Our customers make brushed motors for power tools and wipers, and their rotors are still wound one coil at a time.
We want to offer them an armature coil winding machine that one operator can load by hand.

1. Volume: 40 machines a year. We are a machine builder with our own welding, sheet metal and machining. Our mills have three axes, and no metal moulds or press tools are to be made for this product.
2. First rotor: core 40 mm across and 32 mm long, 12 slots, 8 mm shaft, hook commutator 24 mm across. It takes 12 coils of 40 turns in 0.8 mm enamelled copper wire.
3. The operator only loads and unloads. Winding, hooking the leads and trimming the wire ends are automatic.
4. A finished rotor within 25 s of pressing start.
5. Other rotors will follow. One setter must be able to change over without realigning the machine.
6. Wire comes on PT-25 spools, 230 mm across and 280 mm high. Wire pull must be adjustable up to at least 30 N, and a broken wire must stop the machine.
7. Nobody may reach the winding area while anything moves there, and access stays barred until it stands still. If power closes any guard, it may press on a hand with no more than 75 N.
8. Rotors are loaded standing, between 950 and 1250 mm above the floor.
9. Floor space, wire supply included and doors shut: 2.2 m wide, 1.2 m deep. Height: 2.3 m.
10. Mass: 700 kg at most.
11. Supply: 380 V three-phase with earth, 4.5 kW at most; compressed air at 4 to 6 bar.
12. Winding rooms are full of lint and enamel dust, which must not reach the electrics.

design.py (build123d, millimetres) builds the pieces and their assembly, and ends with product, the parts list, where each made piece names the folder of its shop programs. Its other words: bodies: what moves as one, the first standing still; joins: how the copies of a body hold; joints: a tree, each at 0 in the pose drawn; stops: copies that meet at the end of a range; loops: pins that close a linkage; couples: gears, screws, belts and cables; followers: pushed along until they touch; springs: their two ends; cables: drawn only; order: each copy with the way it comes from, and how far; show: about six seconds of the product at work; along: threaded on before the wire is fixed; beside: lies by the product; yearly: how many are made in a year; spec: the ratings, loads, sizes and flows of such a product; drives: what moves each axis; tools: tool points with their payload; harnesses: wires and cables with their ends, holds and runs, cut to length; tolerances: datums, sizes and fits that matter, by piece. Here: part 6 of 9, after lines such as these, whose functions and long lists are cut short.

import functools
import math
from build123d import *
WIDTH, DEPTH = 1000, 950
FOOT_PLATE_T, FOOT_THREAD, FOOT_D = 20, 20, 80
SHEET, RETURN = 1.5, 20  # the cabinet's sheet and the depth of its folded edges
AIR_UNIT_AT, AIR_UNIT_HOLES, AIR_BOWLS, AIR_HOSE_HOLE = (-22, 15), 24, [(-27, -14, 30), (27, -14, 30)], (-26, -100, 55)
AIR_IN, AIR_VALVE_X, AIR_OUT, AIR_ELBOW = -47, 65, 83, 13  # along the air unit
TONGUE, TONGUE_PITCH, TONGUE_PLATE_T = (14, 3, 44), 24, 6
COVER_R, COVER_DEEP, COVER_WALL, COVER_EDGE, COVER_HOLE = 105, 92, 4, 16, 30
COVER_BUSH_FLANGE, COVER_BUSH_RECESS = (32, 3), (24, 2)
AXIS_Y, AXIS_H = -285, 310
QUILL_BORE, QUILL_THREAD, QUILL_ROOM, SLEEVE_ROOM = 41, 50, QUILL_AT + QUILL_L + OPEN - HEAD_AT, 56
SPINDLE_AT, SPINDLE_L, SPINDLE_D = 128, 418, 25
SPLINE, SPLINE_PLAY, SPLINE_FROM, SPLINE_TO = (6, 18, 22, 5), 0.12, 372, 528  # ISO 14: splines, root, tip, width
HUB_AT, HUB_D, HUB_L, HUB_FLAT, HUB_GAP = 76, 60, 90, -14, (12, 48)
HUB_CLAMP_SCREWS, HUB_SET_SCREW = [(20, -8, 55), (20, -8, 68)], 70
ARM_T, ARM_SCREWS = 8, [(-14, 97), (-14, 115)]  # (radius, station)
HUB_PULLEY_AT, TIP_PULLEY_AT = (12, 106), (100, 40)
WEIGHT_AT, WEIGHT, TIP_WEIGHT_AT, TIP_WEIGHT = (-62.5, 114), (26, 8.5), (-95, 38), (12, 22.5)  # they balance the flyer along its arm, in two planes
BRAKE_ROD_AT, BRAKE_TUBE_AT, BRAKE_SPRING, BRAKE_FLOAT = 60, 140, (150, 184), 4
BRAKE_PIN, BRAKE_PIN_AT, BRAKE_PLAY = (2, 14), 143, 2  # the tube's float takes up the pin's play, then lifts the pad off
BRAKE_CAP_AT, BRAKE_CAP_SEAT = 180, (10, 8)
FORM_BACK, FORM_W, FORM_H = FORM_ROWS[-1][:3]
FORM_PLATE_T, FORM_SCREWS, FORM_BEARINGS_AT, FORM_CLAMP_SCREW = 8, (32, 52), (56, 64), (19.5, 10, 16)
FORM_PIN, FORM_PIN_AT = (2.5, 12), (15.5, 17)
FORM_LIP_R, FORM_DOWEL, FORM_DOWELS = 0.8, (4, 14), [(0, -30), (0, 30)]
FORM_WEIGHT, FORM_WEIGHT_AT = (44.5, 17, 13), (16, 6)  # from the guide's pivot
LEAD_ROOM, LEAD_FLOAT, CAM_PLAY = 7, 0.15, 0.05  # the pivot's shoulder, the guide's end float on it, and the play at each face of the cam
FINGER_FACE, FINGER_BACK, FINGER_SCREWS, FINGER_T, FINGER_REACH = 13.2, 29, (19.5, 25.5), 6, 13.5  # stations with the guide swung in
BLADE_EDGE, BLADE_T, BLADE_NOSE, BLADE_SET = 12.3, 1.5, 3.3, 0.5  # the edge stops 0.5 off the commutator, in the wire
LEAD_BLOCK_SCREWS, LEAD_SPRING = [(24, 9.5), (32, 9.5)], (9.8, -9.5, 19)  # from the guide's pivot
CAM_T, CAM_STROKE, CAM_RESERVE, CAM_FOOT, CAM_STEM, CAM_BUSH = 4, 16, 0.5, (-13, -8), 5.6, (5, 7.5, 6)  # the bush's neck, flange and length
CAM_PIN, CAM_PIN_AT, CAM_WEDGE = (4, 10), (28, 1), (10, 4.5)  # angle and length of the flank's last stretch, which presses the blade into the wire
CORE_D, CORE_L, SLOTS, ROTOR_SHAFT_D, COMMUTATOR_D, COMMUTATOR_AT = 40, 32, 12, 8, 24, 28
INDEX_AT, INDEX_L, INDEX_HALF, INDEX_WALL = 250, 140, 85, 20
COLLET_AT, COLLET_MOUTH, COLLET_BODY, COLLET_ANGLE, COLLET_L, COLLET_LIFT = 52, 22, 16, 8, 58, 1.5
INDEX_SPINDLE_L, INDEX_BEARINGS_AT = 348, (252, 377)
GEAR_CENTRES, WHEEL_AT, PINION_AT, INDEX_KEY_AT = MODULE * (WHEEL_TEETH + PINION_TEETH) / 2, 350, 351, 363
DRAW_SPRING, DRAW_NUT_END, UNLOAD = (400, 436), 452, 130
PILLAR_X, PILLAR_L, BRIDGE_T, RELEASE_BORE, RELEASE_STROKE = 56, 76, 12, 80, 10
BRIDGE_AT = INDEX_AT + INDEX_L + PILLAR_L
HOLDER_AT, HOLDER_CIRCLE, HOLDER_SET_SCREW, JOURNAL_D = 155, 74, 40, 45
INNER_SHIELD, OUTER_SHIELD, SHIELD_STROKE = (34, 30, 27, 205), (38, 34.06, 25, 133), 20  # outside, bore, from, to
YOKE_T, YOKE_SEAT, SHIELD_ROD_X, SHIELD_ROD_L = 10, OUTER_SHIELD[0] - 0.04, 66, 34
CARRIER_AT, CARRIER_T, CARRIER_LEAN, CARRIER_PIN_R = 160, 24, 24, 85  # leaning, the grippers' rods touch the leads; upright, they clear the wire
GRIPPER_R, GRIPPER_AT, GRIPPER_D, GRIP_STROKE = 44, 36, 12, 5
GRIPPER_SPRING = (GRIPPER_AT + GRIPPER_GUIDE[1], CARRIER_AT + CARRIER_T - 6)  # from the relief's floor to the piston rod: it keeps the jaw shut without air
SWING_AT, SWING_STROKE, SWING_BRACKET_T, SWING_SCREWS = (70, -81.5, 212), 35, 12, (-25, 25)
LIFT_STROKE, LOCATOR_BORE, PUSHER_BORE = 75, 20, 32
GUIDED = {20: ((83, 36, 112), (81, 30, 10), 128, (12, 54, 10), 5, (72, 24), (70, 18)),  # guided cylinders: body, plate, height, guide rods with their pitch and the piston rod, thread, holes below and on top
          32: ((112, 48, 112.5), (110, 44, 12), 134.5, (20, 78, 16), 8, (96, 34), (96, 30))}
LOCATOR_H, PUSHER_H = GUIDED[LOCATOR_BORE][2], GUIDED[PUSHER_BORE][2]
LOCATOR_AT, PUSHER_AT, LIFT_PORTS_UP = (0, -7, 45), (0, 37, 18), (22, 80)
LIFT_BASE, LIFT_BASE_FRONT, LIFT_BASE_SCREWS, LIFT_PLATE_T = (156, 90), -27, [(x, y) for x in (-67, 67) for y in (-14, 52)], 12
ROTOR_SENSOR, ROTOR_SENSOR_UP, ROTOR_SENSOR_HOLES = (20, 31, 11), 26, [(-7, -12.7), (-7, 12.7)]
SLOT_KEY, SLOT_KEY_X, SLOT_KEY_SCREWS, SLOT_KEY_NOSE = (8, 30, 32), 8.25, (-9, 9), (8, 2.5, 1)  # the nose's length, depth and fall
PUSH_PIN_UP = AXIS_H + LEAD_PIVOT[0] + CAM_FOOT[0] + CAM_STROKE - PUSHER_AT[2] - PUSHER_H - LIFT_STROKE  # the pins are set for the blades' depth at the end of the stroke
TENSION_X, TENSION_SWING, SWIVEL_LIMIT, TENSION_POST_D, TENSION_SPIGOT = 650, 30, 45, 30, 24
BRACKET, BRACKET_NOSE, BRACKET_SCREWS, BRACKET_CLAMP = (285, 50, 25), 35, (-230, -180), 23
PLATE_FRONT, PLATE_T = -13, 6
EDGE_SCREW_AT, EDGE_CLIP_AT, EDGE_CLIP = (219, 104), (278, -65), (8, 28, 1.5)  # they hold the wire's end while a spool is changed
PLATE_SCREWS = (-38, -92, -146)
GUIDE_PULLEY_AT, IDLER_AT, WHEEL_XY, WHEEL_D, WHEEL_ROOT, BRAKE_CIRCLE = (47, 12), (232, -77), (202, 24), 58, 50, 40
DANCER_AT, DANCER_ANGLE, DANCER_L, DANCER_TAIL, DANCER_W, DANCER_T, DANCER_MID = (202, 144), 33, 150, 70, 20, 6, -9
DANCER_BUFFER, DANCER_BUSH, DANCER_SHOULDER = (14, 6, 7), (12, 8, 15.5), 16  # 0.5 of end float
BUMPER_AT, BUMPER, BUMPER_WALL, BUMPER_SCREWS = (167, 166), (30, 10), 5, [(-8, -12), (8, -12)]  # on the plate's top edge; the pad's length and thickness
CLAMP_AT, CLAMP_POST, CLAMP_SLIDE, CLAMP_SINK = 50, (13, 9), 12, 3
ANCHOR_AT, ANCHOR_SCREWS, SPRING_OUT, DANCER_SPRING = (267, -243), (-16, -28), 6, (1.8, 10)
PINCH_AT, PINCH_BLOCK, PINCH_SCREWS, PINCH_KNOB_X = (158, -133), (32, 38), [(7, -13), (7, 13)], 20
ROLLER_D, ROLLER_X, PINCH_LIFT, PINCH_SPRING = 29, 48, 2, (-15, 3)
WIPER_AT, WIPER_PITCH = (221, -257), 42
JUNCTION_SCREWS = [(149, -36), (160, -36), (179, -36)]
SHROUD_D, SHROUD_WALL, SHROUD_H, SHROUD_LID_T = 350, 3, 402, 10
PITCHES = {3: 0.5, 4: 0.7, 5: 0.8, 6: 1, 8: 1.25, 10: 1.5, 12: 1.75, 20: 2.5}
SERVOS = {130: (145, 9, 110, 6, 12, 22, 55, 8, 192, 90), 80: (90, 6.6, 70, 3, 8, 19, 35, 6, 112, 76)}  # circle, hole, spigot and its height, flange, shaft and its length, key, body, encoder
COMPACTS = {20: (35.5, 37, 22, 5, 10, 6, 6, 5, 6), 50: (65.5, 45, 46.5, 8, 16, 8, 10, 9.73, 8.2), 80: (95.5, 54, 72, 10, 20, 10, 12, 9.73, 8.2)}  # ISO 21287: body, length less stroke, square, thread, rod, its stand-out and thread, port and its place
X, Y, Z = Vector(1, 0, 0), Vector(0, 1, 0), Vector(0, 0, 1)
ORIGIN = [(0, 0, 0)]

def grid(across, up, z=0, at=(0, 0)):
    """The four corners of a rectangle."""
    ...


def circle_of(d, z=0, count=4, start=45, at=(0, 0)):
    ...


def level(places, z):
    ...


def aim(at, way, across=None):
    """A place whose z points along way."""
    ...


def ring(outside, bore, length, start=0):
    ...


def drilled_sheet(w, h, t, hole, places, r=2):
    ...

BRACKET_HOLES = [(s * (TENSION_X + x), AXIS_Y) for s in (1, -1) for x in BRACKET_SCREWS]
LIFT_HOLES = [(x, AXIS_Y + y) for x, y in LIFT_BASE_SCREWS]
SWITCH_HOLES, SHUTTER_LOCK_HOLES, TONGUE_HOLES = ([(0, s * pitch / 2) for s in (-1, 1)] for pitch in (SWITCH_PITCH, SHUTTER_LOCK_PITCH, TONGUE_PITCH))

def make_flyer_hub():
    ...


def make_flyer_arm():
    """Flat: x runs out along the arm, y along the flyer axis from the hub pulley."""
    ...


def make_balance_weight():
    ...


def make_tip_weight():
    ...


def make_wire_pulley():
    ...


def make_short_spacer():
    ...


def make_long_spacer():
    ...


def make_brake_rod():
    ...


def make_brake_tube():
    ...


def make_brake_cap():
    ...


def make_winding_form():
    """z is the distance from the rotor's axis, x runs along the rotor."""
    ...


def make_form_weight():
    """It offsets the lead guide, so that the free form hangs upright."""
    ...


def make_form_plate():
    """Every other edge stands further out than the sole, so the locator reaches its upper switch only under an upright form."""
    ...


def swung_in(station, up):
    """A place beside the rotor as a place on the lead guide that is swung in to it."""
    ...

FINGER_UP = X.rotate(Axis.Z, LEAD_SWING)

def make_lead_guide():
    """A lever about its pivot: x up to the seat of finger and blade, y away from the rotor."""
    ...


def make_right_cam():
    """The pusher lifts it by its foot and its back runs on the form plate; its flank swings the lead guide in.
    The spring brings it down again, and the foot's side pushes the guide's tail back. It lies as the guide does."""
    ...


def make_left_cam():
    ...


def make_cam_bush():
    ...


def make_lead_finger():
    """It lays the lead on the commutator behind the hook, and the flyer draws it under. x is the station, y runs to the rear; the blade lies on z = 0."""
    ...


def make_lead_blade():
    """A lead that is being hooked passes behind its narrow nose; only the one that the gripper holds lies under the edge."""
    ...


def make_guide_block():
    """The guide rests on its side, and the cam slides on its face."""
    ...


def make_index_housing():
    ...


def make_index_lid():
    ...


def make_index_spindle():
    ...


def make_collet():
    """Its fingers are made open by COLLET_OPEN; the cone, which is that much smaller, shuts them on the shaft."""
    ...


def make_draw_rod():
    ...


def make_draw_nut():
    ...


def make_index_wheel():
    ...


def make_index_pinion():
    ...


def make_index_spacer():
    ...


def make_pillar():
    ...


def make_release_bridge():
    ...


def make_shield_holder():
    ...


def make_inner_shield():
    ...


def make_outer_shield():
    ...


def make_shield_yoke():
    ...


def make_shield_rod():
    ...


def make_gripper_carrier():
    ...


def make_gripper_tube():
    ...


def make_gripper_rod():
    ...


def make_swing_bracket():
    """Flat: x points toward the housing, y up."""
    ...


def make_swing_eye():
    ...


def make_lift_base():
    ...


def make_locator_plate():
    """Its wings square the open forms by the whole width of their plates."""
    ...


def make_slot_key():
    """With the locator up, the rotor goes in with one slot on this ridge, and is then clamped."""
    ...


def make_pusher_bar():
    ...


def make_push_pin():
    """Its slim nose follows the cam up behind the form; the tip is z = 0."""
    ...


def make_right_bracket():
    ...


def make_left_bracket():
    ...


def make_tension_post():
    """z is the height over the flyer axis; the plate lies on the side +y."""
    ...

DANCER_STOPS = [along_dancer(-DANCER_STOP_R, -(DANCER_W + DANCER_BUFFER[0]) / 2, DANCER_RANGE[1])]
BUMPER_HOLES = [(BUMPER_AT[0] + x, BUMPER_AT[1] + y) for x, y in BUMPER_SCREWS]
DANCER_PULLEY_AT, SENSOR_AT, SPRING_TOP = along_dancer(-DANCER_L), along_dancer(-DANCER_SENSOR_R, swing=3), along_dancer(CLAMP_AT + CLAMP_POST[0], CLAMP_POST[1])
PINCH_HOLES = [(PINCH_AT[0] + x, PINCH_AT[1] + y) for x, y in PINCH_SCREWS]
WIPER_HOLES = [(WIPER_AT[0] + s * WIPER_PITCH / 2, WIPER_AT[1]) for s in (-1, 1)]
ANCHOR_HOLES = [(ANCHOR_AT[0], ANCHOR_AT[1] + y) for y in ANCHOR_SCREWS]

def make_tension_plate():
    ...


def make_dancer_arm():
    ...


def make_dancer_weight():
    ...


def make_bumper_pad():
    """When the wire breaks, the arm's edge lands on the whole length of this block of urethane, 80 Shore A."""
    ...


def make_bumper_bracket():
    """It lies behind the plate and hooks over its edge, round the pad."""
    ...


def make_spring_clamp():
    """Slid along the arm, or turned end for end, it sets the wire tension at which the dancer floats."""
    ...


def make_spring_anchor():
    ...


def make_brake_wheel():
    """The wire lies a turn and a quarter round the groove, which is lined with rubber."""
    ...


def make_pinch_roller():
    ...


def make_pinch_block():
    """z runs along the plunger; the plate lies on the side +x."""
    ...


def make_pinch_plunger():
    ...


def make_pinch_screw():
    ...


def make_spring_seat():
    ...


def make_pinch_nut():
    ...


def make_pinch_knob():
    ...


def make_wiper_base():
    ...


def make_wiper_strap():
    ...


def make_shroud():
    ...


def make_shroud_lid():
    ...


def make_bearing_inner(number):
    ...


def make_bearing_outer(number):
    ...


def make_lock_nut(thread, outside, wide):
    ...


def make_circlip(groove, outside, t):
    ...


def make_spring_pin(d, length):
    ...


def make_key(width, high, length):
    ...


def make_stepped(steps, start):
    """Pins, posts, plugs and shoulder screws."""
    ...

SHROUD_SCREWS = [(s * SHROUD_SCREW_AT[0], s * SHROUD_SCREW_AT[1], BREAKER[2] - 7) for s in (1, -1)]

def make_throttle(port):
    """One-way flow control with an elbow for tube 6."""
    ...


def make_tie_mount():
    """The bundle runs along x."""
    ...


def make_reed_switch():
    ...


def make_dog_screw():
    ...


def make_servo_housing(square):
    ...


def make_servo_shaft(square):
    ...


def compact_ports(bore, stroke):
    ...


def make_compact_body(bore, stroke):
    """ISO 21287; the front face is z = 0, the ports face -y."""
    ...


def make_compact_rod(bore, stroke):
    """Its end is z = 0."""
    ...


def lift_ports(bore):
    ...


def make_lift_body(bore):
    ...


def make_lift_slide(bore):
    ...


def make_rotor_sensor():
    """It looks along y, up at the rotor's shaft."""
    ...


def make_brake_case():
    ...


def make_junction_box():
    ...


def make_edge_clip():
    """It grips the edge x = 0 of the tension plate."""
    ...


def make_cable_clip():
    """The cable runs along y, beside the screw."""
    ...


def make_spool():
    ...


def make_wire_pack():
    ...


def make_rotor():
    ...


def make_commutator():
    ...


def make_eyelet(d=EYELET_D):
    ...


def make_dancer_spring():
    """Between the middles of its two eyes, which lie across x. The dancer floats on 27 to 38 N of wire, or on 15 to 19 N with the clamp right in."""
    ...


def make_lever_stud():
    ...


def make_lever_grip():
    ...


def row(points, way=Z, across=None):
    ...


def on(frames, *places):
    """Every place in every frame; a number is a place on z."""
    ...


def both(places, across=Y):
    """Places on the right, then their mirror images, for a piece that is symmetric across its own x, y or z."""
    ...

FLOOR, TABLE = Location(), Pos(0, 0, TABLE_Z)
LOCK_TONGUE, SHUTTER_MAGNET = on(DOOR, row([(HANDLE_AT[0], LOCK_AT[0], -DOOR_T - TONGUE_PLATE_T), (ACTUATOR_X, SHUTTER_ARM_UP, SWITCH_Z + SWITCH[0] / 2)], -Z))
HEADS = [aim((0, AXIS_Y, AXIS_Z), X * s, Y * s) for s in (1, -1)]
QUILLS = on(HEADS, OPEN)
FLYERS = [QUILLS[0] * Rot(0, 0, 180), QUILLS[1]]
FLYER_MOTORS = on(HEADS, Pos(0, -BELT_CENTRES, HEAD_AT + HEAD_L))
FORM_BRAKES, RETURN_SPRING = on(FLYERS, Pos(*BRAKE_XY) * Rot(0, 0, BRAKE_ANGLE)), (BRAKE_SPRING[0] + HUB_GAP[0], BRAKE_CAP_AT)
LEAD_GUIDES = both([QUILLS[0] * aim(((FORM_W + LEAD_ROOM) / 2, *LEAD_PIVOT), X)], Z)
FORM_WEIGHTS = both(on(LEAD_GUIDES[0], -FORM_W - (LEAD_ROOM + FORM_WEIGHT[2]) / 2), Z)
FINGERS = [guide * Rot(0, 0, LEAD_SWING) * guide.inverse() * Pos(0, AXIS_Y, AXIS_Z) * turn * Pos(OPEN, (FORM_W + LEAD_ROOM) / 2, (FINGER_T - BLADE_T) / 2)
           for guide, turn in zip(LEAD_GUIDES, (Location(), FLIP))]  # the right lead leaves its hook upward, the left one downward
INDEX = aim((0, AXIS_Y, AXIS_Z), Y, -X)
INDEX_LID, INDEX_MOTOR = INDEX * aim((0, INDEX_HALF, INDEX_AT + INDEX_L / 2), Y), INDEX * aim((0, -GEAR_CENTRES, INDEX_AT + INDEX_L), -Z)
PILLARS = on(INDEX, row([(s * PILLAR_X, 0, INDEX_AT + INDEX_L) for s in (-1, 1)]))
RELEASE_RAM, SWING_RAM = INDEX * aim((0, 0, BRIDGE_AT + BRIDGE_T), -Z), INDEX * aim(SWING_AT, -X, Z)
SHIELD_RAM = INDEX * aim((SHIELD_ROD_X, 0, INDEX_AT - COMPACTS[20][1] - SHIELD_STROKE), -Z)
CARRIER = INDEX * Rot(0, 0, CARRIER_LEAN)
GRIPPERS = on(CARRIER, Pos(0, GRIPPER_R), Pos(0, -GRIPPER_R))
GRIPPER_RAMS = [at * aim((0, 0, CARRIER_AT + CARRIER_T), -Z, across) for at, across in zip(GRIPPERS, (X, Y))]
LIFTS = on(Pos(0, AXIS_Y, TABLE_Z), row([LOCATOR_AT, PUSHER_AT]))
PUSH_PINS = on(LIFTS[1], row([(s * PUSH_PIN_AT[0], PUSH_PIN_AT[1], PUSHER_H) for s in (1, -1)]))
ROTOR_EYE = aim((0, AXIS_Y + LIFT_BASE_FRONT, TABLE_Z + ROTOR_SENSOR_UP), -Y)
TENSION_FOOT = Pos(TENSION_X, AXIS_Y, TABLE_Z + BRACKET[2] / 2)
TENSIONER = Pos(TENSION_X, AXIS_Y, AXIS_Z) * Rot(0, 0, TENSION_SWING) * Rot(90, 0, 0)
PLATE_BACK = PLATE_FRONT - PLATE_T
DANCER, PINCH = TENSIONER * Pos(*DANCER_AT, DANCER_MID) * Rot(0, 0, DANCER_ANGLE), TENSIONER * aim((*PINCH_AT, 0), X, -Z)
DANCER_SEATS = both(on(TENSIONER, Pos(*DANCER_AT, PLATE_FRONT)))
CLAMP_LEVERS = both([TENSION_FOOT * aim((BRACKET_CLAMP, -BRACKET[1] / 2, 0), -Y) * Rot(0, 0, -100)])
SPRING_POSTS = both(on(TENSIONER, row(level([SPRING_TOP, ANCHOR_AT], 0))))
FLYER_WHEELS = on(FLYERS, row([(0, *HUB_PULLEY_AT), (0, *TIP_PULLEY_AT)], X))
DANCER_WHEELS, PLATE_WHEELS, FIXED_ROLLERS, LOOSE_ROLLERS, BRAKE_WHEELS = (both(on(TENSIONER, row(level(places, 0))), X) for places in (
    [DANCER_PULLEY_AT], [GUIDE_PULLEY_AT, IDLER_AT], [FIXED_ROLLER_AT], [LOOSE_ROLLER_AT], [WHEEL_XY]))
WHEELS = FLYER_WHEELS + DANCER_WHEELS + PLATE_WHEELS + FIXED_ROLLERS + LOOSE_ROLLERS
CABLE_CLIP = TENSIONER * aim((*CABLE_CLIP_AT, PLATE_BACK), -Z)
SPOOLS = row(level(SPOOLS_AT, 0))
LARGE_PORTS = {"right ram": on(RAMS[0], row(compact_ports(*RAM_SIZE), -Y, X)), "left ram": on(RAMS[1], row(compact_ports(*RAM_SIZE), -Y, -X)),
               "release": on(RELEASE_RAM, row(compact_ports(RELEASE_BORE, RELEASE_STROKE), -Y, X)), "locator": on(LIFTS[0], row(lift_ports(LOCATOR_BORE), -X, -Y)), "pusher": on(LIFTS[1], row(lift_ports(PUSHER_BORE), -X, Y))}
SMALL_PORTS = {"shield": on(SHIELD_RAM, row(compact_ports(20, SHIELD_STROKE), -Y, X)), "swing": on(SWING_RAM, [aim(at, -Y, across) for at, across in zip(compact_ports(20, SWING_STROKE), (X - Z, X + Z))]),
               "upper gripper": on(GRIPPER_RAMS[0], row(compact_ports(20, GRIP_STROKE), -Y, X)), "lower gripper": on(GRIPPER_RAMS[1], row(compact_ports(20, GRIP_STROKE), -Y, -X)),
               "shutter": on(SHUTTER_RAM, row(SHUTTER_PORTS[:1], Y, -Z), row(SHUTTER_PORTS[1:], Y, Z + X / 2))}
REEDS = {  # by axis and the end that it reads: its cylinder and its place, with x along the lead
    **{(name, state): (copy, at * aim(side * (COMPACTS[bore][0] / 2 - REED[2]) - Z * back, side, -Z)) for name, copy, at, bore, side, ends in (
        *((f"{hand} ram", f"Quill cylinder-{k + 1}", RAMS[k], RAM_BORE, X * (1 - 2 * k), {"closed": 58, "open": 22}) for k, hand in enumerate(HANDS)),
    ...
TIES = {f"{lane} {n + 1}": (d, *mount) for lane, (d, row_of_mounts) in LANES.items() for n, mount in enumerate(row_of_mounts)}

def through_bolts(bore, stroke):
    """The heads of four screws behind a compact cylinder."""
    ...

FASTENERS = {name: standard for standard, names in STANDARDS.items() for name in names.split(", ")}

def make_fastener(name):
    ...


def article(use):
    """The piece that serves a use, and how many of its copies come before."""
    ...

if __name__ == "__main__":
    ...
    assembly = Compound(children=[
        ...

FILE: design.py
        *on(FLYER_MOTORS, row(circle_of(SERVOS[130][0], -SERVOS[130][4]), -Z)) * make_fastener("Flyer motor screw"),  # Bridge screw
        # ---- Flyers and forms
        *on(FLYERS, HUB_AT) * make_flyer_hub(),  # Flyer hub
        *on(on(FLYERS, HUB_AT), row(HUB_CLAMP_SCREWS, -Y)) * make_fastener("Hub clamp screw"),  # Hub clamp screw
        *on(FLYERS, aim((-SPINDLE_D / 2 - 11, 0, HUB_AT + HUB_SET_SCREW), -X)) * make_fastener("Hub set screw"),  # Hub set screw
        *on(FLYERS, aim((HUB_FLAT, 0, HUB_PULLEY_AT[1]), X)) * make_flyer_arm(),  # Flyer arm
        *on(FLYERS, row([(HUB_FLAT + ARM_T, *at) for at in ARM_SCREWS], X)) * make_fastener("Arm screw"),  # Cap screw
        *on(FLYERS, aim((HUB_FLAT + ARM_T, *WEIGHT_AT), X, Y + Z)) * make_balance_weight(),  # Balance weight
        *on(FLYERS, aim((HUB_FLAT + ARM_T, *TIP_WEIGHT_AT), X)) * make_tip_weight(),  # Tip weight
        *on(FLYERS, row([(HUB_FLAT, *at) for at in (WEIGHT_AT, TIP_WEIGHT_AT)], -X)) * make_fastener("Weight screw"),  # Cap screw
        *(FLYER_WHEELS + DANCER_WHEELS + PLATE_WHEELS) * make_wire_pulley(),  # Wire pulley
        *on(WHEELS, -2.5) * make_bearing_outer("625"),  # Pulley bearing outer
        *on(WHEELS, -2.5) * make_bearing_inner("625"),  # Pulley bearing inner
        *(on(FLYER_WHEELS + DANCER_WHEELS, -6) + on(LOOSE_ROLLERS, -6, 2.5)) * make_short_spacer(),  # Short spacer
        *on(FLYER_WHEELS, 2.5) * make_fastener("Flyer axle"),  # Flyer axle
        *on(FORM_BRAKES, BRAKE_ROD_AT) * make_brake_rod(),  # Brake rod
        *on(FORM_BRAKES, FORM_BACK + FORM_PLATE_T) * make_stepped([(8, 5)], 0),  # Brake pad
        *on(FORM_BRAKES, BRAKE_TUBE_AT) * make_brake_tube(),  # Brake tube
        *on(FORM_BRAKES, BRAKE_CAP_AT) * make_brake_cap(),  # Brake cap
        *on(FORM_BRAKES, BRAKE_SPRING[0]) * ring(7.5, 5.9, BRAKE_SPRING[1] - BRAKE_SPRING[0]),  # Brake spring
        *on(FORM_BRAKES, RETURN_SPRING[0]) * ring(14.2, 12.6, RETURN_SPRING[1] - RETURN_SPRING[0]),  # Return spring
        *on(FORM_BRAKES, aim((0, -BRAKE_PIN[1] / 2, BRAKE_PIN_AT), Y, Z)) * make_spring_pin(*BRAKE_PIN),  # Brake pin
        *on(QUILLS, *FORM_BEARINGS_AT) * make_bearing_outer("6001"),  # Form bearing outer
        *on(QUILLS, *FORM_BEARINGS_AT) * make_bearing_inner("6001"),  # Form bearing inner
        *on(QUILLS, FORM_BEARINGS_AT[0] - 1.05) * make_circlip(11.5, 16, 1),  # Hub clip
        *on(QUILLS, FORM_BACK) * make_form_plate(),  # Form plate
        *on(QUILLS, Pos(0, 0, FORM_BACK) * aim(FORM_CLAMP_SCREW, Y)) * make_fastener("Form clamp screw"),  # Form clamp screw
        *on(QUILLS, aim((*FORM_PIN_AT, FORM_BEARINGS_AT[1] + 8), -Z)) * make_spring_pin(*FORM_PIN),  # Form pin
        *QUILLS * make_winding_form(),  # Winding form
        *on(QUILLS, row(grid(*FORM_SCREWS, FORM_BACK + FORM_PLATE_T - 4.5))) * make_fastener("Form screw"),  # Form screw
        *on(QUILLS, row(level(FORM_DOWELS, FORM_BACK + FORM_PLATE_T), -Z)) * make_fastener("Form dowel"),  # Form dowel
        *LEAD_GUIDES * make_lead_guide(),  # Lead guide
        *both(on(LEAD_GUIDES[0], LEAD_ROOM / 2)) * make_stepped([(4, -LEAD_ROOM), (4.97, 0), (9, 4)], -LEAD_ROOM - 6),  # Guide pivot
        *FINGERS * make_lead_finger(),  # Lead finger
        *FINGERS * make_lead_blade(),  # Lead blade
        *on(LEAD_GUIDES, row([(*swung_in(station, (FINGER_T + BLADE_T) / 2), 0) for station in FINGER_SCREWS], FINGER_UP, Z)) * make_fastener("Blade screw"),  # Blade screw
        *LEAD_GUIDES * make_guide_block(),  # Guide block
        *both(on(LEAD_GUIDES[0], Pos(*CAM_PIN_AT, LEAD_ROOM / 2 + CAM_T - CAM_PIN[1]))) * make_stepped([CAM_PIN], 0),  # Cam pin
        LEAD_GUIDES[0] * make_right_cam(),  # Right cam-1
        LEAD_GUIDES[1] * make_left_cam(),  # Left cam-1
        *both(on(LEAD_GUIDES[0], row(level(LEAD_BLOCK_SCREWS, LEAD_ROOM / 2)))) * make_cam_bush(),  # Cam bush
        *both(on(LEAD_GUIDES[0], row(level(LEAD_BLOCK_SCREWS, LEAD_ROOM / 2 + CAM_BUSH[2])))) * make_fastener("Block screw"),  # Block screw
        *FORM_WEIGHTS * make_form_weight(),  # Form weight
        *both(on(FORM_WEIGHTS[0], row(level(LEAD_BLOCK_SCREWS, -FORM_WEIGHT[2] / 2), -Z))) * make_fastener("Form weight screw"),  # Block screw
        *on(LEAD_GUIDES, aim((LEAD_SPRING[1], LEAD_SPRING[0], 0), X)) * ring(5, 4.2, LEAD_SPRING[2] - LEAD_SPRING[1]),  # Guide spring
        # ---- Indexer
        INDEX * Pos(0, 0, INDEX_AT) * make_index_housing(),  # Index housing-1
        INDEX_LID * make_index_lid(),  # Index lid-1
        INDEX * Pos(0, 0, COLLET_AT) * make_index_spindle(),  # Index spindle-1
        *on(INDEX, *INDEX_BEARINGS_AT) * make_bearing_outer("6006"),  # Index bearing outer
        *on(INDEX, *INDEX_BEARINGS_AT) * make_bearing_inner("6006"),  # Index bearing inner
        INDEX * Pos(0, 0, INDEX_BEARINGS_AT[0] + 13) * make_index_spacer(),  # Index spacer-1
        INDEX * Pos(0, 0, WHEEL_AT) * make_index_wheel(),  # Index wheel-1
        INDEX * aim((11, 0, INDEX_KEY_AT), X, Z) * make_key(8, 7, 22),  # Index key-1
        INDEX * Pos(0, 0, INDEX_AT + INDEX_L) * make_lock_nut(30, 45, 7),  # Index nut-1
        INDEX_MOTOR * make_servo_housing(80),  # Index motor-1
        INDEX_MOTOR * make_servo_shaft(80),  # Index motor shaft-1
        *on(INDEX_MOTOR, row(circle_of(SERVOS[80][0], -SERVOS[80][4]), -Z)) * make_fastener("Index motor screw"),  # Holder screw
        INDEX * Pos(0, -GEAR_CENTRES, PINION_AT) * Rot(0, 0, -90) * make_index_pinion(),  # Index pinion-1
        INDEX * aim((0, -GEAR_CENTRES - 17.9, PINION_AT + 25), -Y) * make_fastener("Pinion set screw"),  # Pinion set screw-1
        INDEX * Pos(0, 0, COLLET_AT) * make_collet(),  # Collet-1
        INDEX * aim((6, 0, COLLET_AT + COLLET_L - 8), X) * make_spring_pin(3, 8),  # Collet pin-1
        INDEX * Pos(0, 0, COLLET_AT + COLLET_L) * make_draw_rod(),  # Draw rod-1
        INDEX * Pos(0, 0, DRAW_SPRING[0]) * ring(25, 12.5, DRAW_SPRING[1] - DRAW_SPRING[0]),  # Draw spring-1
        INDEX * Pos(0, 0, DRAW_SPRING[1]) * make_draw_nut(),  # Draw nut-1
        *PILLARS * make_pillar(),  # Pillar
        INDEX * Pos(0, 0, BRIDGE_AT) * make_release_bridge(),  # Release bridge-1
        *on(PILLARS, PILLAR_L + BRIDGE_T) * make_fastener("Bridge screw"),  # Bridge screw
        RELEASE_RAM * make_compact_body(RELEASE_BORE, RELEASE_STROKE),  # Release cylinder-1
        RELEASE_RAM * Pos(0, 0, COMPACTS[RELEASE_BORE][5]) * make_compact_rod(RELEASE_BORE, RELEASE_STROKE),  # Release piston-1
        RELEASE_RAM * Pos(0, 0, COMPACTS[RELEASE_BORE][5]) * make_fastener("Release button"),  # Release button-1
        *on(RELEASE_RAM, through_bolts(RELEASE_BORE, RELEASE_STROKE)) * make_fastener("Release cylinder screw"),  # Release cylinder screw
        INDEX * Pos(0, 0, HOLDER_AT) * make_shield_holder(),  # Shield holder-1
        *on(INDEX, row(circle_of(HOLDER_CIRCLE, INDEX_AT - 12), -Z)) * make_fastener("Holder screw"),  # Holder screw
        INDEX * aim((-25, 0, HOLDER_AT + HOLDER_SET_SCREW), -X) * make_fastener("Shield set screw"),  # Shield set screw-1
        INDEX * Pos(0, 0, INNER_SHIELD[2]) * make_inner_shield(),  # Inner shield-1
        INDEX * Pos(0, 0, OUTER_SHIELD[2]) * make_outer_shield(),  # Outer shield-1
        INDEX * Pos(0, 0, OUTER_SHIELD[3] - YOKE_T) * make_shield_yoke(),  # Shield yoke-1
        INDEX * Pos(SHIELD_ROD_X, 0, OUTER_SHIELD[3]) * make_shield_rod(),  # Shield rod-1
        INDEX * aim((SHIELD_ROD_X, 0, OUTER_SHIELD[3] - YOKE_T), -Z) * make_fastener("Yoke screw"),  # Holder screw
        SHIELD_RAM * make_compact_body(20, SHIELD_STROKE),  # Shield cylinder-1
        SHIELD_RAM * Pos(0, 0, COMPACTS[20][5] + SHIELD_STROKE) * make_compact_rod(20, SHIELD_STROKE),  # Shield piston-1
        *on(SHIELD_RAM, row(grid(COMPACTS[20][2], COMPACTS[20][2]))) * make_fastener("Shield cylinder screw"),  # Shield cylinder screw
        CARRIER * Pos(0, 0, CARRIER_AT) * make_gripper_carrier(),  # Gripper carrier-1
        INDEX * Pos(0, 0, CARRIER_AT - 1.8) * make_circlip(42.5, 52, 1.75),  # Carrier clip-1
        CARRIER * Pos(0, -CARRIER_PIN_R, CARRIER_AT) * make_fastener("Carrier pin"),  # Carrier pin-1
        *on(GRIPPERS, GRIPPER_AT) * make_gripper_tube(),  # Gripper tube
        *on(GRIPPERS, GRIPPER_AT) * make_gripper_rod(),  # Gripper rod
        *on(GRIPPERS, GRIPPER_SPRING[0]) * ring(9, 6.4, GRIPPER_SPRING[1] - GRIPPER_SPRING[0]),  # Gripper spring
        *GRIPPER_RAMS * make_compact_body(20, GRIP_STROKE),  # Gripper cylinder
        *on(GRIPPER_RAMS, COMPACTS[20][5]) * make_compact_rod(20, GRIP_STROKE),  # Gripper piston
        *on(GRIPPER_RAMS, through_bolts(20, GRIP_STROKE)) * make_fastener("Gripper cylinder screw"),  # Gripper cylinder screw
        SWING_RAM * make_swing_bracket(),  # Swing bracket-1
        *on(SWING_RAM, row([(-20, y, SWING_BRACKET_T / 2) for y in SWING_SCREWS], -X)) * make_fastener("Swing bracket screw"),  # Swing bracket screw
        SWING_RAM * make_compact_body(20, SWING_STROKE),  # Swing cylinder-1
        SWING_RAM * Pos(0, 0, COMPACTS[20][5]) * make_compact_rod(20, SWING_STROKE),  # Swing piston-1
        SWING_RAM * Pos(0, 0, COMPACTS[20][5]) * make_swing_eye(),  # Swing eye-1
        *on(SWING_RAM, through_bolts(20, SWING_STROKE)) * make_fastener("Swing cylinder screw"),  # Swing cylinder screw
        INDEX * make_rotor(),  # Armature-1
        INDEX * Pos(0, 0, COMMUTATOR_AT) * make_commutator(),  # Commutator-1
        # ---- Lifts
        TABLE * Pos(0, AXIS_Y) * make_lift_base(),  # Lift base-1
        *on(TABLE, row(level(LIFT_HOLES, PUSHER_AT[2]))) * make_fastener("Lift base screw"),  # Lift base screw
        LIFTS[0] * make_lift_body(LOCATOR_BORE),  # Lift cylinder-1
        LIFTS[0] * make_lift_slide(LOCATOR_BORE),  # Lift slide-1
        LIFTS[1] * make_lift_body(PUSHER_BORE),  # Pusher cylinder-1
        LIFTS[1] * make_lift_slide(PUSHER_BORE),  # Pusher slide-1
        *on(LIFTS[0], row(grid(*GUIDED[LOCATOR_BORE][5], -8), -Z)) * make_fastener("Lift foot screw"),  # Lift foot screw
        *on(LIFTS[1], row(grid(*GUIDED[PUSHER_BORE][5], -8), -Z)) * make_fastener("Pusher foot screw"),  # Bridge screw
        ROTOR_EYE * make_rotor_sensor(),  # Rotor sensor-1
        *on(ROTOR_EYE, row(level(ROTOR_SENSOR_HOLES, ROTOR_SENSOR[2]))) * make_fastener("Sensor screw"),  # Block screw
        LIFTS[0] * Pos(0, 0, LOCATOR_H) * make_locator_plate(),  # Locator plate-1
        LIFTS[0] * Pos(SLOT_KEY_X, 0, LOCATOR_H + LIFT_PLATE_T) * make_slot_key(),  # Slot key-1
        *on(LIFTS[0], row([(SLOT_KEY_X, y, LOCATOR_H + 5) for y in SLOT_KEY_SCREWS], -Z)) * make_fastener("Slot key screw"),  # Anchor screw
        LIFTS[1] * Pos(0, 0, PUSHER_H) * make_pusher_bar(),  # Pusher bar-1
        *on(LIFTS[0], row(grid(*GUIDED[LOCATOR_BORE][6], LOCATOR_H + LIFT_PLATE_T - 8))) * make_fastener("Lift plate screw"),  # Lift plate screw
        *on(LIFTS[1], row(grid(*GUIDED[PUSHER_BORE][6], PUSHER_H + LIFT_PLATE_T - 8))) * make_fastener("Pusher bar screw"),  # Mounting screw
        *on(PUSH_PINS, PUSH_PIN_UP) * make_push_pin(),  # Push pin
        *on(PUSH_PINS, LIFT_PLATE_T) * make_fastener("Push pin nut"),  # Push pin nut

        # ---- Tensioners; the first copies are on the right
        TENSION_FOOT * make_right_bracket(),  # Right bracket-1
        TENSION_FOOT * Pos(-2 * TENSION_X, 0) * make_left_bracket(),  # Left bracket-1
        *on(TABLE, row(level(BRACKET_HOLES, BRACKET[2] - 11))) * make_fastener("Bracket screw"),  # Bracket screw
        *CLAMP_LEVERS * make_lever_stud(),  # Lever stud
        *CLAMP_LEVERS * make_lever_grip(),  # Lever grip
        *both(on(TENSION_FOOT, aim((0, BRACKET[1] / 2, 0), Y))) * make_dog_screw(),  # Swivel stop
        *both(on(TENSIONER, Rot(-90, 0, 0)), X) * make_tension_post(),  # Tension post
        *both(on(TENSIONER, [aim((s * TENSION_POST_D / 2, 0, 0), X * s) for s in (-1, 1)])) * make_eyelet(),  # Post eyelet
        *both(on(TENSIONER, PLATE_FRONT - PLATE_T / 2), Z) * make_tension_plate(),  # Tension plate
        *both(on(TENSIONER, Pos(*EDGE_CLIP_AT, PLATE_FRONT - PLATE_T / 2))) * make_edge_clip(),  # Edge clip
        *both(on(TENSIONER, row([(0, y, PLATE_BACK) for y in PLATE_SCREWS], -Z))) * make_fastener("Post screw"),  # Post screw
        *on(PLATE_WHEELS + FIXED_ROLLERS, PLATE_FRONT) * make_long_spacer(),  # Long spacer
        *on(PLATE_WHEELS + FIXED_ROLLERS, 2.5) * make_fastener("Plate axle"),  # Plate axle
        *both([DANCER]) * make_dancer_arm(),  # Dancer arm
        *DANCER_SEATS * ring(*DANCER_BUSH),  # Dancer bush
        *DANCER_SEATS * make_stepped([(6, 0), (7.97, DANCER_SHOULDER), (13, DANCER_SHOULDER + 5.5)], -11),  # Dancer pivot
        *on(DANCER_SEATS, aim((0, 0, -PLATE_T), -Z)) * make_fastener("Dancer nut"),  # Dancer nut
        *on(DANCER_WHEELS, 2.5) * make_fastener("Dancer axle"),  # Dancer axle
        *both(on(DANCER, aim((DANCER_TAIL, 0, 0), X))) * make_dancer_weight(),  # Dancer weight
        *both([DANCER * aim((DANCER_TAIL + 18, 0, 0), X), TENSIONER * Pos(*EDGE_SCREW_AT) * aim((13, 0, PLATE_FRONT - PLATE_T / 2), X)]) * make_fastener("Dancer weight screw"),  # Dancer weight screw
        *both(on(DANCER, Pos(CLAMP_AT, 0, -DANCER_MID))) * make_spring_clamp(),  # Spring clamp
        *both(on(DANCER, Pos(CLAMP_AT, 0, -DANCER_MID - CLAMP_SINK))) * make_fastener("Spring clamp screw"),  # Cam screw
        *both(on(TENSIONER, Pos(*ANCHOR_AT)), X) * make_spring_anchor(),  # Spring anchor
        *both(on(TENSIONER, row(level(ANCHOR_HOLES, -2)))) * make_fastener("Anchor screw"),  # Anchor screw
        *SPRING_POSTS * make_stepped([(4, 0), (7, SPRING_OUT - 1), (5, SPRING_OUT + 1), (7, 10)], -6),  # Spring post
        *both(on(TENSIONER, aim((*ANCHOR_AT, SPRING_OUT), Vector(SPRING_TOP) - Vector(ANCHOR_AT), Z))) * make_dancer_spring(),  # Dancer spring
        *both(on(TENSIONER, row(level(DANCER_STOPS, PLATE_BACK)))) * make_fastener("Dancer stop"),  # Dancer stop
        *both(on(TENSIONER, row(level(DANCER_STOPS, PLATE_FRONT)))) * ring(*DANCER_BUFFER),  # Dancer buffer
        *both(on(TENSIONER, Pos(*BUMPER_AT)), X) * make_bumper_bracket(),  # Bumper bracket
        *both(on(TENSIONER, Pos(*BUMPER_AT, PLATE_FRONT + BUMPER[1] / 2)), Z) * make_bumper_pad(),  # Bumper pad
        *both(on(TENSIONER, row(level(BUMPER_HOLES, PLATE_BACK - BUMPER_WALL), -Z))) * make_fastener("Bumper screw"),  # Bumper screw
        *both(on(TENSIONER, Pos(*SENSOR_AT, PLATE_FRONT))) * make_stepped([(8, 0)], -30),  # Wire sensor
        *both(on(TENSIONER, aim((*SENSOR_AT, PLATE_BACK), -Z))) * make_fastener("Sensor nut"),  # Sensor nut
        *on(BRAKE_WHEELS, PLATE_BACK) * make_brake_case(),  # Tension brake
        *BRAKE_WHEELS * make_stepped([(8, 17)], -58),  # Tension brake shaft
        *on(BRAKE_WHEELS, row(circle_of(BRAKE_CIRCLE, PLATE_FRONT, 3, 90))) * make_fastener("Brake screw"),  # Fan screw
        *BRAKE_WHEELS * make_brake_wheel(),  # Brake wheel
        *on(BRAKE_WHEELS, aim((0, 10, 12.5), Y)) * make_fastener("Wheel set screw"),  # Wheel set screw
        *(FIXED_ROLLERS + LOOSE_ROLLERS) * make_pinch_roller(),  # Pinch roller
        *on(LOOSE_ROLLERS, -9) * make_fastener("Roller pin"),  # Roller pin
        *both([PINCH]) * make_pinch_block(),  # Pinch block
        *both(on(TENSIONER, row(level(PINCH_HOLES, PLATE_BACK), -Z))) * make_fastener("Pinch block screw"),  # Pinch block screw
        *both([PINCH]) * make_pinch_plunger(),  # Pinch plunger
        *both(on(PINCH, PINCH_SPRING[0])) * ring(10, 8, PINCH_SPRING[1] - PINCH_SPRING[0]),  # Pinch spring
        *both(on(PINCH, PINCH_SPRING[0] - 3)) * make_spring_seat(),  # Spring seat
        *both(on(PINCH, PINCH_SPRING[0] - 63)) * make_pinch_screw(),  # Pinch screw
        *both(on(PINCH, -50)) * make_pinch_nut(),  # Pinch nut
        *both(on(PINCH, aim((0, PINCH_BLOCK[1] / 2, PINCH_KNOB_X), Y))) * make_pinch_knob(),  # Pinch knob
        *both(on(TENSIONER, Pos(*WIPER_AT, PLATE_FRONT))) * make_wiper_base(),  # Wiper base
        *both(on(TENSIONER * Pos(*WIPER_AT), -4, 0)) * drilled_sheet(54, 24, 4, 5.2, [(s * WIPER_PITCH / 2, 0) for s in (-1, 1)]),  # Felt
        *both(on(TENSIONER, Pos(*WIPER_AT, 4))) * make_wiper_strap(),  # Wiper strap
        *both(on(TENSIONER, Pos(*WIPER_AT, 4))) * make_stepped([(4, 4), (7, 6), (14, 9.5)], 0),  # Wiper knob
        *both(on(TENSIONER, row(level(WIPER_HOLES, 7)))) * make_fastener("Wiper screw"),  # Wiper screw
        *both(on(TENSIONER, Pos(*JUNCTION_SCREWS[0], PLATE_BACK))) * make_junction_box(),  # Junction box
        *both(on(TENSIONER, row(level(JUNCTION_SCREWS, PLATE_FRONT)))) * make_fastener("Junction screw"),  # Blade screw
        *both([CABLE_CLIP]) * make_cable_clip(),  # Cable clip
        *(both(on(CABLE_CLIP, 2.6)) + on(LOCK_TONGUE, row(level(TONGUE_HOLES, TONGUE[1])))) * make_fastener("Clip screw"),  # Clip screw
        # ---- Fittings and holds
        *[at for _, at in REEDS.values()] * make_reed_switch(),  # Reed switch
        *sum(LARGE_PORTS.values(), []) * make_throttle(9.73),  # Large throttle
        *sum(SMALL_PORTS.values(), []) * make_throttle(5),  # Small throttle
        *[at for *_, at in TIES.values()] * make_tie_mount(),  # Tie mount
        # ---- Wire supply
        *SPOOLS * make_spool(),  # Spool
        *SPOOLS * make_wire_pack(),  # Wire pack
        *SPOOLS * make_shroud(),  # Shroud
        *on(SPOOLS, SHROUD_H) * make_shroud_lid(),  # Shroud lid
        *(on(SPOOLS, SHROUD_H + SHROUD_LID_T) + on(HEADS, WIDTH / 2 + COVER_DEEP + COVER_BUSH_FLANGE[1])) * make_eyelet(),  # Lid eyelet
    ])


# ======== Parts list

CREAM, BLACK, PLASTIC, ZINC, STEEL, GROUND, ALUMINIUM, ANODISED = "#e9e3cb paint", "blackened steel", "black plastic", "zinc steel", "steel", "ground steel", "aluminium", "#1e1f22 anodised aluminium"


def made(material, finish, names, *threads):
    return {name: {"folder": name.lower().replace(" ", "_"), "material": material, "finish": finish, **({"threads": sum(threads, [])} if threads else {})} for name in names.split(", ")}


def bought(sold_as, *parts, **more):
    """A unit as it is sold; each part is (name, material, finish, grams, threads ...)."""
    return {name: {"bought": sold_as, "material": material, "finish": finish, "grams": grams, **({"threads": sum(threads, [])} if threads else {}), **more} for name, material, finish, grams, *threads in parts}


def thread(male, d, pitch, start, end, places=ORIGIN, way=Z):
    return [{"male": male, "d": d, "pitch": pitch, "from": list(Vector(p) + way * start), "to": list(Vector(p) + way * end)} for p in places]


male, female = functools.partial(thread, True), functools.partial(thread, False)


def compact_cylinder(name, bore, stroke, body_grams, rod_grams):
    d, port = COMPACTS[bore][6:8]
    ports = female(port, *((0.8, 0, 4.5) if port == 5 else (0.907, 0, 7.5)), compact_ports(bore, stroke), Y)
    return bought(f"ISO 21287 air cylinder, bore {bore}, stroke {stroke:g}, magnetic piston", (f"{name} cylinder", "aluminium", ALUMINIUM, body_grams, ports),
                  (f"{name} piston", "stainless steel", "stainless steel", rod_grams, female(d, PITCHES[d], 0, -d - 6)))


def guided_cylinder(name, bore, body_grams, slide_grams):
    _, plate, top, _, d, below, above = GUIDED[bore]
    return bought(f"guided air cylinder {bore} x {LIFT_STROKE}, {0.6 * math.pi * bore ** 2 / 4:.0f} N at 6 bar",
                  (f"{name} cylinder", "aluminium", ALUMINIUM, body_grams, female(d, PITCHES[d], 0, 13, grid(*below)), female(9.73, 0.907, 0, 6.5, lift_ports(bore), X)),
                  (f"{name} slide", "steel", STEEL, slide_grams, female(d, PITCHES[d], 0, -plate[2], grid(*above, top))))


PIECES = {
    **made("mild steel S235", CREAM, "Leg, Foot plate, Long rail, Side rail, Gusset, Plate boss, Panel strip"),
    **made("steel DC01", CREAM, "Floor, Partition, Front panel, Right panel, Rear panel, Left panel, Air recess, Breaker recess, Door stop, Jamb corner, Cabinet door, Louvred door, Fan panel"),
    **made("steel DC01", CREAM, "Wing panel, Back panel, Control panel, Lower panel, Belt panel, Belt shield, Side panel, Roof"),
    **made("aluminium 6061-T6", CREAM, "Guard door"),
    **made("mild steel S235", "#8b9093 nickel steel", "Table"),
    **made("mild steel S235", ZINC, "Mounting plate"),
    **made("FR4", "green plastic", "Brake board"),
    **made("aluminium 6063-T6", ALUMINIUM, "Tower post, Corner post, Sill rail, Top rail, Control mullion, Mullion, Panel rail, Side top rail, Side post, Side sill"),
    **made("aluminium 6061-T6", ALUMINIUM, "Shutter guide, Shutter bar, Shutter arm, Switch arm, Shutter bracket, Lift base, Pusher bar"),
    **made("aluminium 6061-T6", ANODISED, "Brake wheel, Wiper base, Spring anchor, Cover bush"),
    **made("aluminium 6061-T6", "#8f9fa6 anodised aluminium", "Tension plate, Spring clamp, Wire pulley"),
    **made("aluminium 7075-T6", "#8f9fa6 anodised aluminium", "Dancer arm"),
    **made("aluminium 7075-T6", ANODISED, "Flyer hub, Flyer arm"),
    **made("aluminium A356", CREAM, "Belt cover"),
    **made("mild steel S235", ZINC, "Strike, Wiper strap, Dancer weight, Interlock plate, Tongue plate"),
    **made("structural steel S355", ZINC, "Tower bracket"),
    **made("PC", "#2b3450 smoked clear", "Pane"),
    **made("PC", "#5a6684 smoked clear", "Shutter"),
    **made("acetal (POM)", PLASTIC, "Brake cap"),
    **made("cast iron", "dark grey paint", "Flyer housing"),
    **made("cast iron", "dark grey paint", "Index housing", female(8, 1.25, 0, -14, [(s * PILLAR_X, 0, INDEX_L) for s in (-1, 1)])),
    **made("steel DC01", "dark grey paint", "Head lid, Index lid"),
    **made("phosphor bronze", "bronze", "Liner, Brake tube"),
    **made("brass C360", "brass", "Balance weight"),
    **made("alloy steel 42CrMo4", GROUND, "Quill", female(QUILL_THREAD, 1.5, 0, 7)),
    **made("steel C45", BLACK, "Ring nut", male(QUILL_THREAD, 1.5, 0, 10)),
    **made("alloy steel 42CrMo4", GROUND, "Flyer spindle", male(16, 1.5, SPLINE_TO - SPINDLE_AT, SPINDLE_L)),
    **made("steel C45", BLACK, "Stop collar", female(16, 1.5, 0, 14)),
    **made("alloy steel 42CrMo4", GROUND, "Drive sleeve, Index spindle, Index wheel, Index pinion, Gripper tube, Gripper rod, Quill lever, Slot key"),
    **made("alloy steel 42CrMo4", "polished steel", "Lead guide, Lead finger, Right cam, Left cam"),
    **made("steel C45", BLACK, "Spindle spacer, Sleeve spacer, Outer spacer, Bearing cap, Motor plate, Quill dog, Lever pivot, Clevis, Brake rod, Form plate, Guide block, Form weight, Cam bush, Push pin"),
    **made("steel C45", BLACK, "Index spacer, Release bridge, Shield holder, Shield yoke, Shield rod, Swing bracket, Swing eye, Right bracket, Left bracket, Tension post, Pinch roller, Pinch plunger"),
    **made("ductile iron", BLACK, "Gripper carrier"),
    **made("free-cutting steel 11SMnPb30", ZINC, "Short spacer, Long spacer, Spring seat, Tip weight"),
    **made("tool steel D2", "polished steel", "Winding form"),
    **made("tool steel O1", "polished steel", "Lead blade, Inner shield, Outer shield"),
    **made("steel C45", ZINC, "Bumper bracket"),
    **made("rubber PU", "#8f9fa6 rubber", "Bumper pad"),
    **made("spring steel", GROUND, "Collet", female(8, 1.25, COLLET_L, COLLET_L - 14)),
    **made("steel C45", STEEL, "Draw rod", male(8, 1.25, 0, -12), male(8, 1.25, 0, 12, [(0, 0, DRAW_SPRING[1] - COLLET_AT - COLLET_L)])),
    **made("steel C45", BLACK, "Draw nut", female(8, 1.25, 0, DRAW_NUT_END - DRAW_SPRING[1])),
    **made("steel C45", BLACK, "Pillar", male(8, 1.25, 0, -12)),
    **made("acetal (POM)", "white plastic", "Locator plate"),
    **made("acrylic", "clear", "Shroud"),
    **made("MDF", "#d9a760 paint", "Shroud lid"),
    **made("aluminium 6061-T6", ANODISED, "Pinch block", female(8, 1.25, -38, -26), female(6, 1, 0, -10, [(0, PINCH_BLOCK[1] / 2, PINCH_KNOB_X)], Y), female(6, 1, 0, 10, [(0, -PINCH_BLOCK[1] / 2, PINCH_KNOB_X)], Y)),
    **made("free-cutting steel 11SMnPb30", BLACK, "Pinch screw", male(8, 1.25, 12, 60)),
    **made("free-cutting steel 11SMnPb30", BLACK, "Pinch nut", female(8, 1.25, 0, 12)),
    **made("free-cutting steel 11SMnPb30", BLACK, "Pinch knob", male(6, 1, 0, -9.5)),
    **{name: {"bought": standard, **({"finish": ZINC} if standard.startswith("ISO7380") else {})} for name, standard in FASTENERS.items() if article(name)[0] == name},
    **{f"{name} bearing {ring}": {"bought": f"BEARING {number}"} for name, number in (("Tail", 6005), ("Sleeve", 6008), ("Pulley", 625), ("Form", 6001), ("Index", 6006)) for ring in ("outer", "inner")},
    "Door clip": {"bought": "DIN6799 5"}, "Clevis clip": {"bought": "DIN6799 8"}, "Gland": {"bought": "GLAND M16", "finish": "nickel"}, "Standoff": {"bought": "STANDOFF M3x12"},
    **bought("sealed angular contact ball bearing 7005 C, 25 x 47 x 12, for pairs", ("Nose bearing outer", "bearing steel 100Cr6", GROUND, 35), ("Nose bearing inner", "bearing steel 100Cr6", GROUND, 43)),
    **bought("levelling foot M20 x 100, base 80", ("Levelling foot", "steel", ZINC, 720, male(FOOT_THREAD, 2.5, 34, 135))),
    **bought("grooved clevis pin 6 x 8.5", ("Door pin", "steel", ZINC, 3)),
    **bought("grooved clevis pin 10 x 27, hardened", ("Clevis pin", "steel", STEEL, 19)),
    **bought("nylon washer 6.4 x 12 x 2.5", ("Door washer", "PA6", "white plastic", 0.3)),
    **bought("flush cabinet latch with push button or key barrel, cut-out 22 x 84", ("Latch case", "zinc", "chrome", 85), ("Latch handle", "zinc", "chrome", 30, female(5, 0.8, -RETURN - 3.2, 8.8 - RETURN)),
             ("Latch button", "ABS", "#b3201c plastic", 1), ("Lock barrel", "brass", "chrome", 5)),
    **bought("cam 61 mm for cabinet latch, square 7", ("Latch cam", "steel", ZINC, 26)),
    **bought("hole plug 19 mm, flat head 22, panel 1.5", ("Small plug", "PA6", PLASTIC, 1), flexible=True),
    **bought("hole plug 33 mm, flat head 36, panel 1.5", ("Large plug", "PA6", PLASTIC, 3), flexible=True),
    **bought("hex lock nut M16x1.5, 22 across flats, 5 high", ("Gland nut", "brass", "nickel", 9, female(16, 1.5, 0, 5))),
    **bought("filter-regulator, lubricator and lockable shut-off valve G1/4, with gauge, 0.5 to 8.5 bar",
             ("Air unit", "aluminium", ALUMINIUM, 450, female(13.16, 1.337, 0, 9, [(AIR_IN, 0, 30), (AIR_OUT - 9, 0, 30)], X), female(24, 1.5, 0, 6, AIR_BOWLS, Y)),
             ("Air bowl", "PC", "#3f8fc4 plastic", 25, male(24, 1.5, 0, -6)), ("Air gauge", "PC", PLASTIC, 1), ("Air knob", "PA6", "red plastic", 18)),
    **bought("push-in elbow G1/4, tube 8", ("Air elbow", "brass", "nickel", 22, male(13.16, 1.337, 0, -8))),
    **bought("one-way flow control elbow M5, push-in 6", ("Small throttle", "brass", "nickel", 9, male(5, 0.8, 0, -4))),
    **bought("one-way flow control elbow G1/8, push-in 6", ("Large throttle", "brass", "nickel", 18, male(9.73, 0.907, 0, -6))),
    **bought("self-adhesive cable tie mount 19 x 19", ("Tie mount", "PA6", PLASTIC, 0.8)),
    **bought("moulded-case earth-leakage breaker 3-pole 20 A 400 V", ("Main breaker", "PBT", "#e4e4dc plastic", 750, female(3, 0.5, 0, -8, SHROUD_SCREWS)), ("Breaker toggle", "PBT", PLASTIC, 8)),
    **bought("screw-on terminal shroud 78 x 41, closed, clear", ("Terminal cover", "PC", "#a9bcc6 smoked clear", 22), flexible=True),
    **bought("axial fan 120 x 120 x 38, 24 V 6 W, 170 m3/h, with lead", ("Fan frame", "PBT", PLASTIC, 170), ("Fan rotor", "PBT", PLASTIC, 110)),
    **bought("inlet filter for 120 mm fan openings", ("Filter frame", "ABS", PLASTIC, 42), ("Filter mat", "felt", "white felt", 4)),
    **bought("cable gland M20x1.5, for 7 to 12 mm", ("Mains gland", "brass", "nickel", 42, male(20, 1.5, 0, -8))),
    **bought("hex lock nut M20x1.5, 26 across flats, 5 high", ("Mains gland nut", "brass", "nickel", 11, female(20, 1.5, 0, 5))),
    **bought("weld stud ISO 13918 PT M5 x 12", ("Earth stud", "steel", "copper", 2, male(5, 0.8, 0.8, 12))),
    **bought("rubber membrane grommet for hole 25, sheet 1.5, sealing on 10 to 14 mm", ("Partition grommet", "rubber", "black rubber", 4)),
    **bought("rubber membrane grommet for hole 25, sheet 1.5, sealing on 7 to 10 mm", ("Lead grommet", "rubber", "black rubber", 4)),
    **bought("rubber membrane grommet for hole 25, sheet 1.5, sealing on 5 to 7 mm", ("Valve grommet", "rubber", "black rubber", 4)),
    **bought("self-adhesive EPDM foam strip 4 x 3.5, cut to 1700", ("Door seal", "foam", "black rubber", 4)),
    **bought("soft-start and exhaust solenoid valve 3/2 with silencer, 24 V 2.5 W, push-in 8", ("Dump valve", "aluminium", ALUMINIUM, 340)),
    **bought("reed switch 24 V 0.1 A that snaps into a cylinder's T-slot, with lead", ("Reed switch", "PA6", PLASTIC, 1)),
    **bought("oval rubber grommet for slot 62 x 12, sheet 1.5", ("Slot grommet", "rubber", "black rubber", 1.3)),
    **bought("rubber membrane grommet for hole 32, plate 20, sealing on 10 to 14 mm", ("Grommet", "rubber", "black rubber", 9)),
    **bought("rubber membrane grommet for hole 32, plate 20, sealing on 14 to 18 mm", ("Servo grommet", "rubber", "black rubber", 9)),
    **bought("rubber membrane grommet for hole 32, plate 20, sealing on 18 to 22 mm", ("Loom grommet", "rubber", "black rubber", 9)),
    **bought("rubber grommet sleeve for hole 11, 30 long", ("Cable bush", "rubber", "black rubber", 1.4)),
    **bought("valve island, ten 5/2 solenoid valves 24 V 1 W (nine spring-return, one bistable) in two supply zones, push-in 6, 23 M8 sensor sockets, D-sub 37", ("Valve island", "aluminium", ALUMINIUM, 2200)),
    **bought("servo drive 1.5 kW, 400 V, 5.4 A, safe torque off, dynamic braking, brake output, 80 x 180 x 180", ("Flyer drive", "aluminium", "dark grey plastic", 2300)),
    **bought("servo drive 0.75 kW, 400 V, 3 A, safe torque off, dynamic braking, 70 x 168 x 180", ("Index drive", "aluminium", "dark grey plastic", 1600)),
    **bought("top-hat rail 35 x 7.5, 320 long", ("Device rail", "steel", ZINC, 112)),
    **bought("slotted wiring duct 40 x 60, 760 long", ("Upper duct", "PVC", "grey plastic", 250)),
    **bought("slotted wiring duct 40 x 60, 350 long", ("Lower duct", "PVC", "grey plastic", 120)),
    **bought("cover for wiring duct 40, 760 long", ("Upper duct cover", "PVC", "grey plastic", 92), flexible=True),
    **bought("cover for wiring duct 40, 350 long", ("Lower duct cover", "PVC", "grey plastic", 44), flexible=True),
    **bought("circuit breaker 2-pole C2 400 V", ("Control breaker", "PA6", "white plastic", 136)),
    **bought("end stop for 35 mm rail", ("End stop", "PA6", "grey plastic", 5)),
    **bought("switched supply for 35 mm rail, two-phase 400 V to 24 V 5 A 120 W", ("Power supply", "PC", "grey plastic", 432)),
    **bought("electronic circuit protector for 35 mm rail, 24 V, four channels of 2 A", ("Circuit protector", "PC", "#3c6fa8 plastic", 110)),
    **bought("motion PLC 24 V, 14 inputs, 10 outputs, servo bus", ("Controller", "PC", "dark grey plastic", 415)),
    **bought("PLC input and output module 24 V, 16 in, 16 out in groups with their own supplies, 45 wide", ("Extension module", "PC", "dark grey plastic", 220)),
    **bought("two-channel safety relay 24 V, monitored reset, 3 NO", ("Safety relay", "PA6", "yellow plastic", 190)),
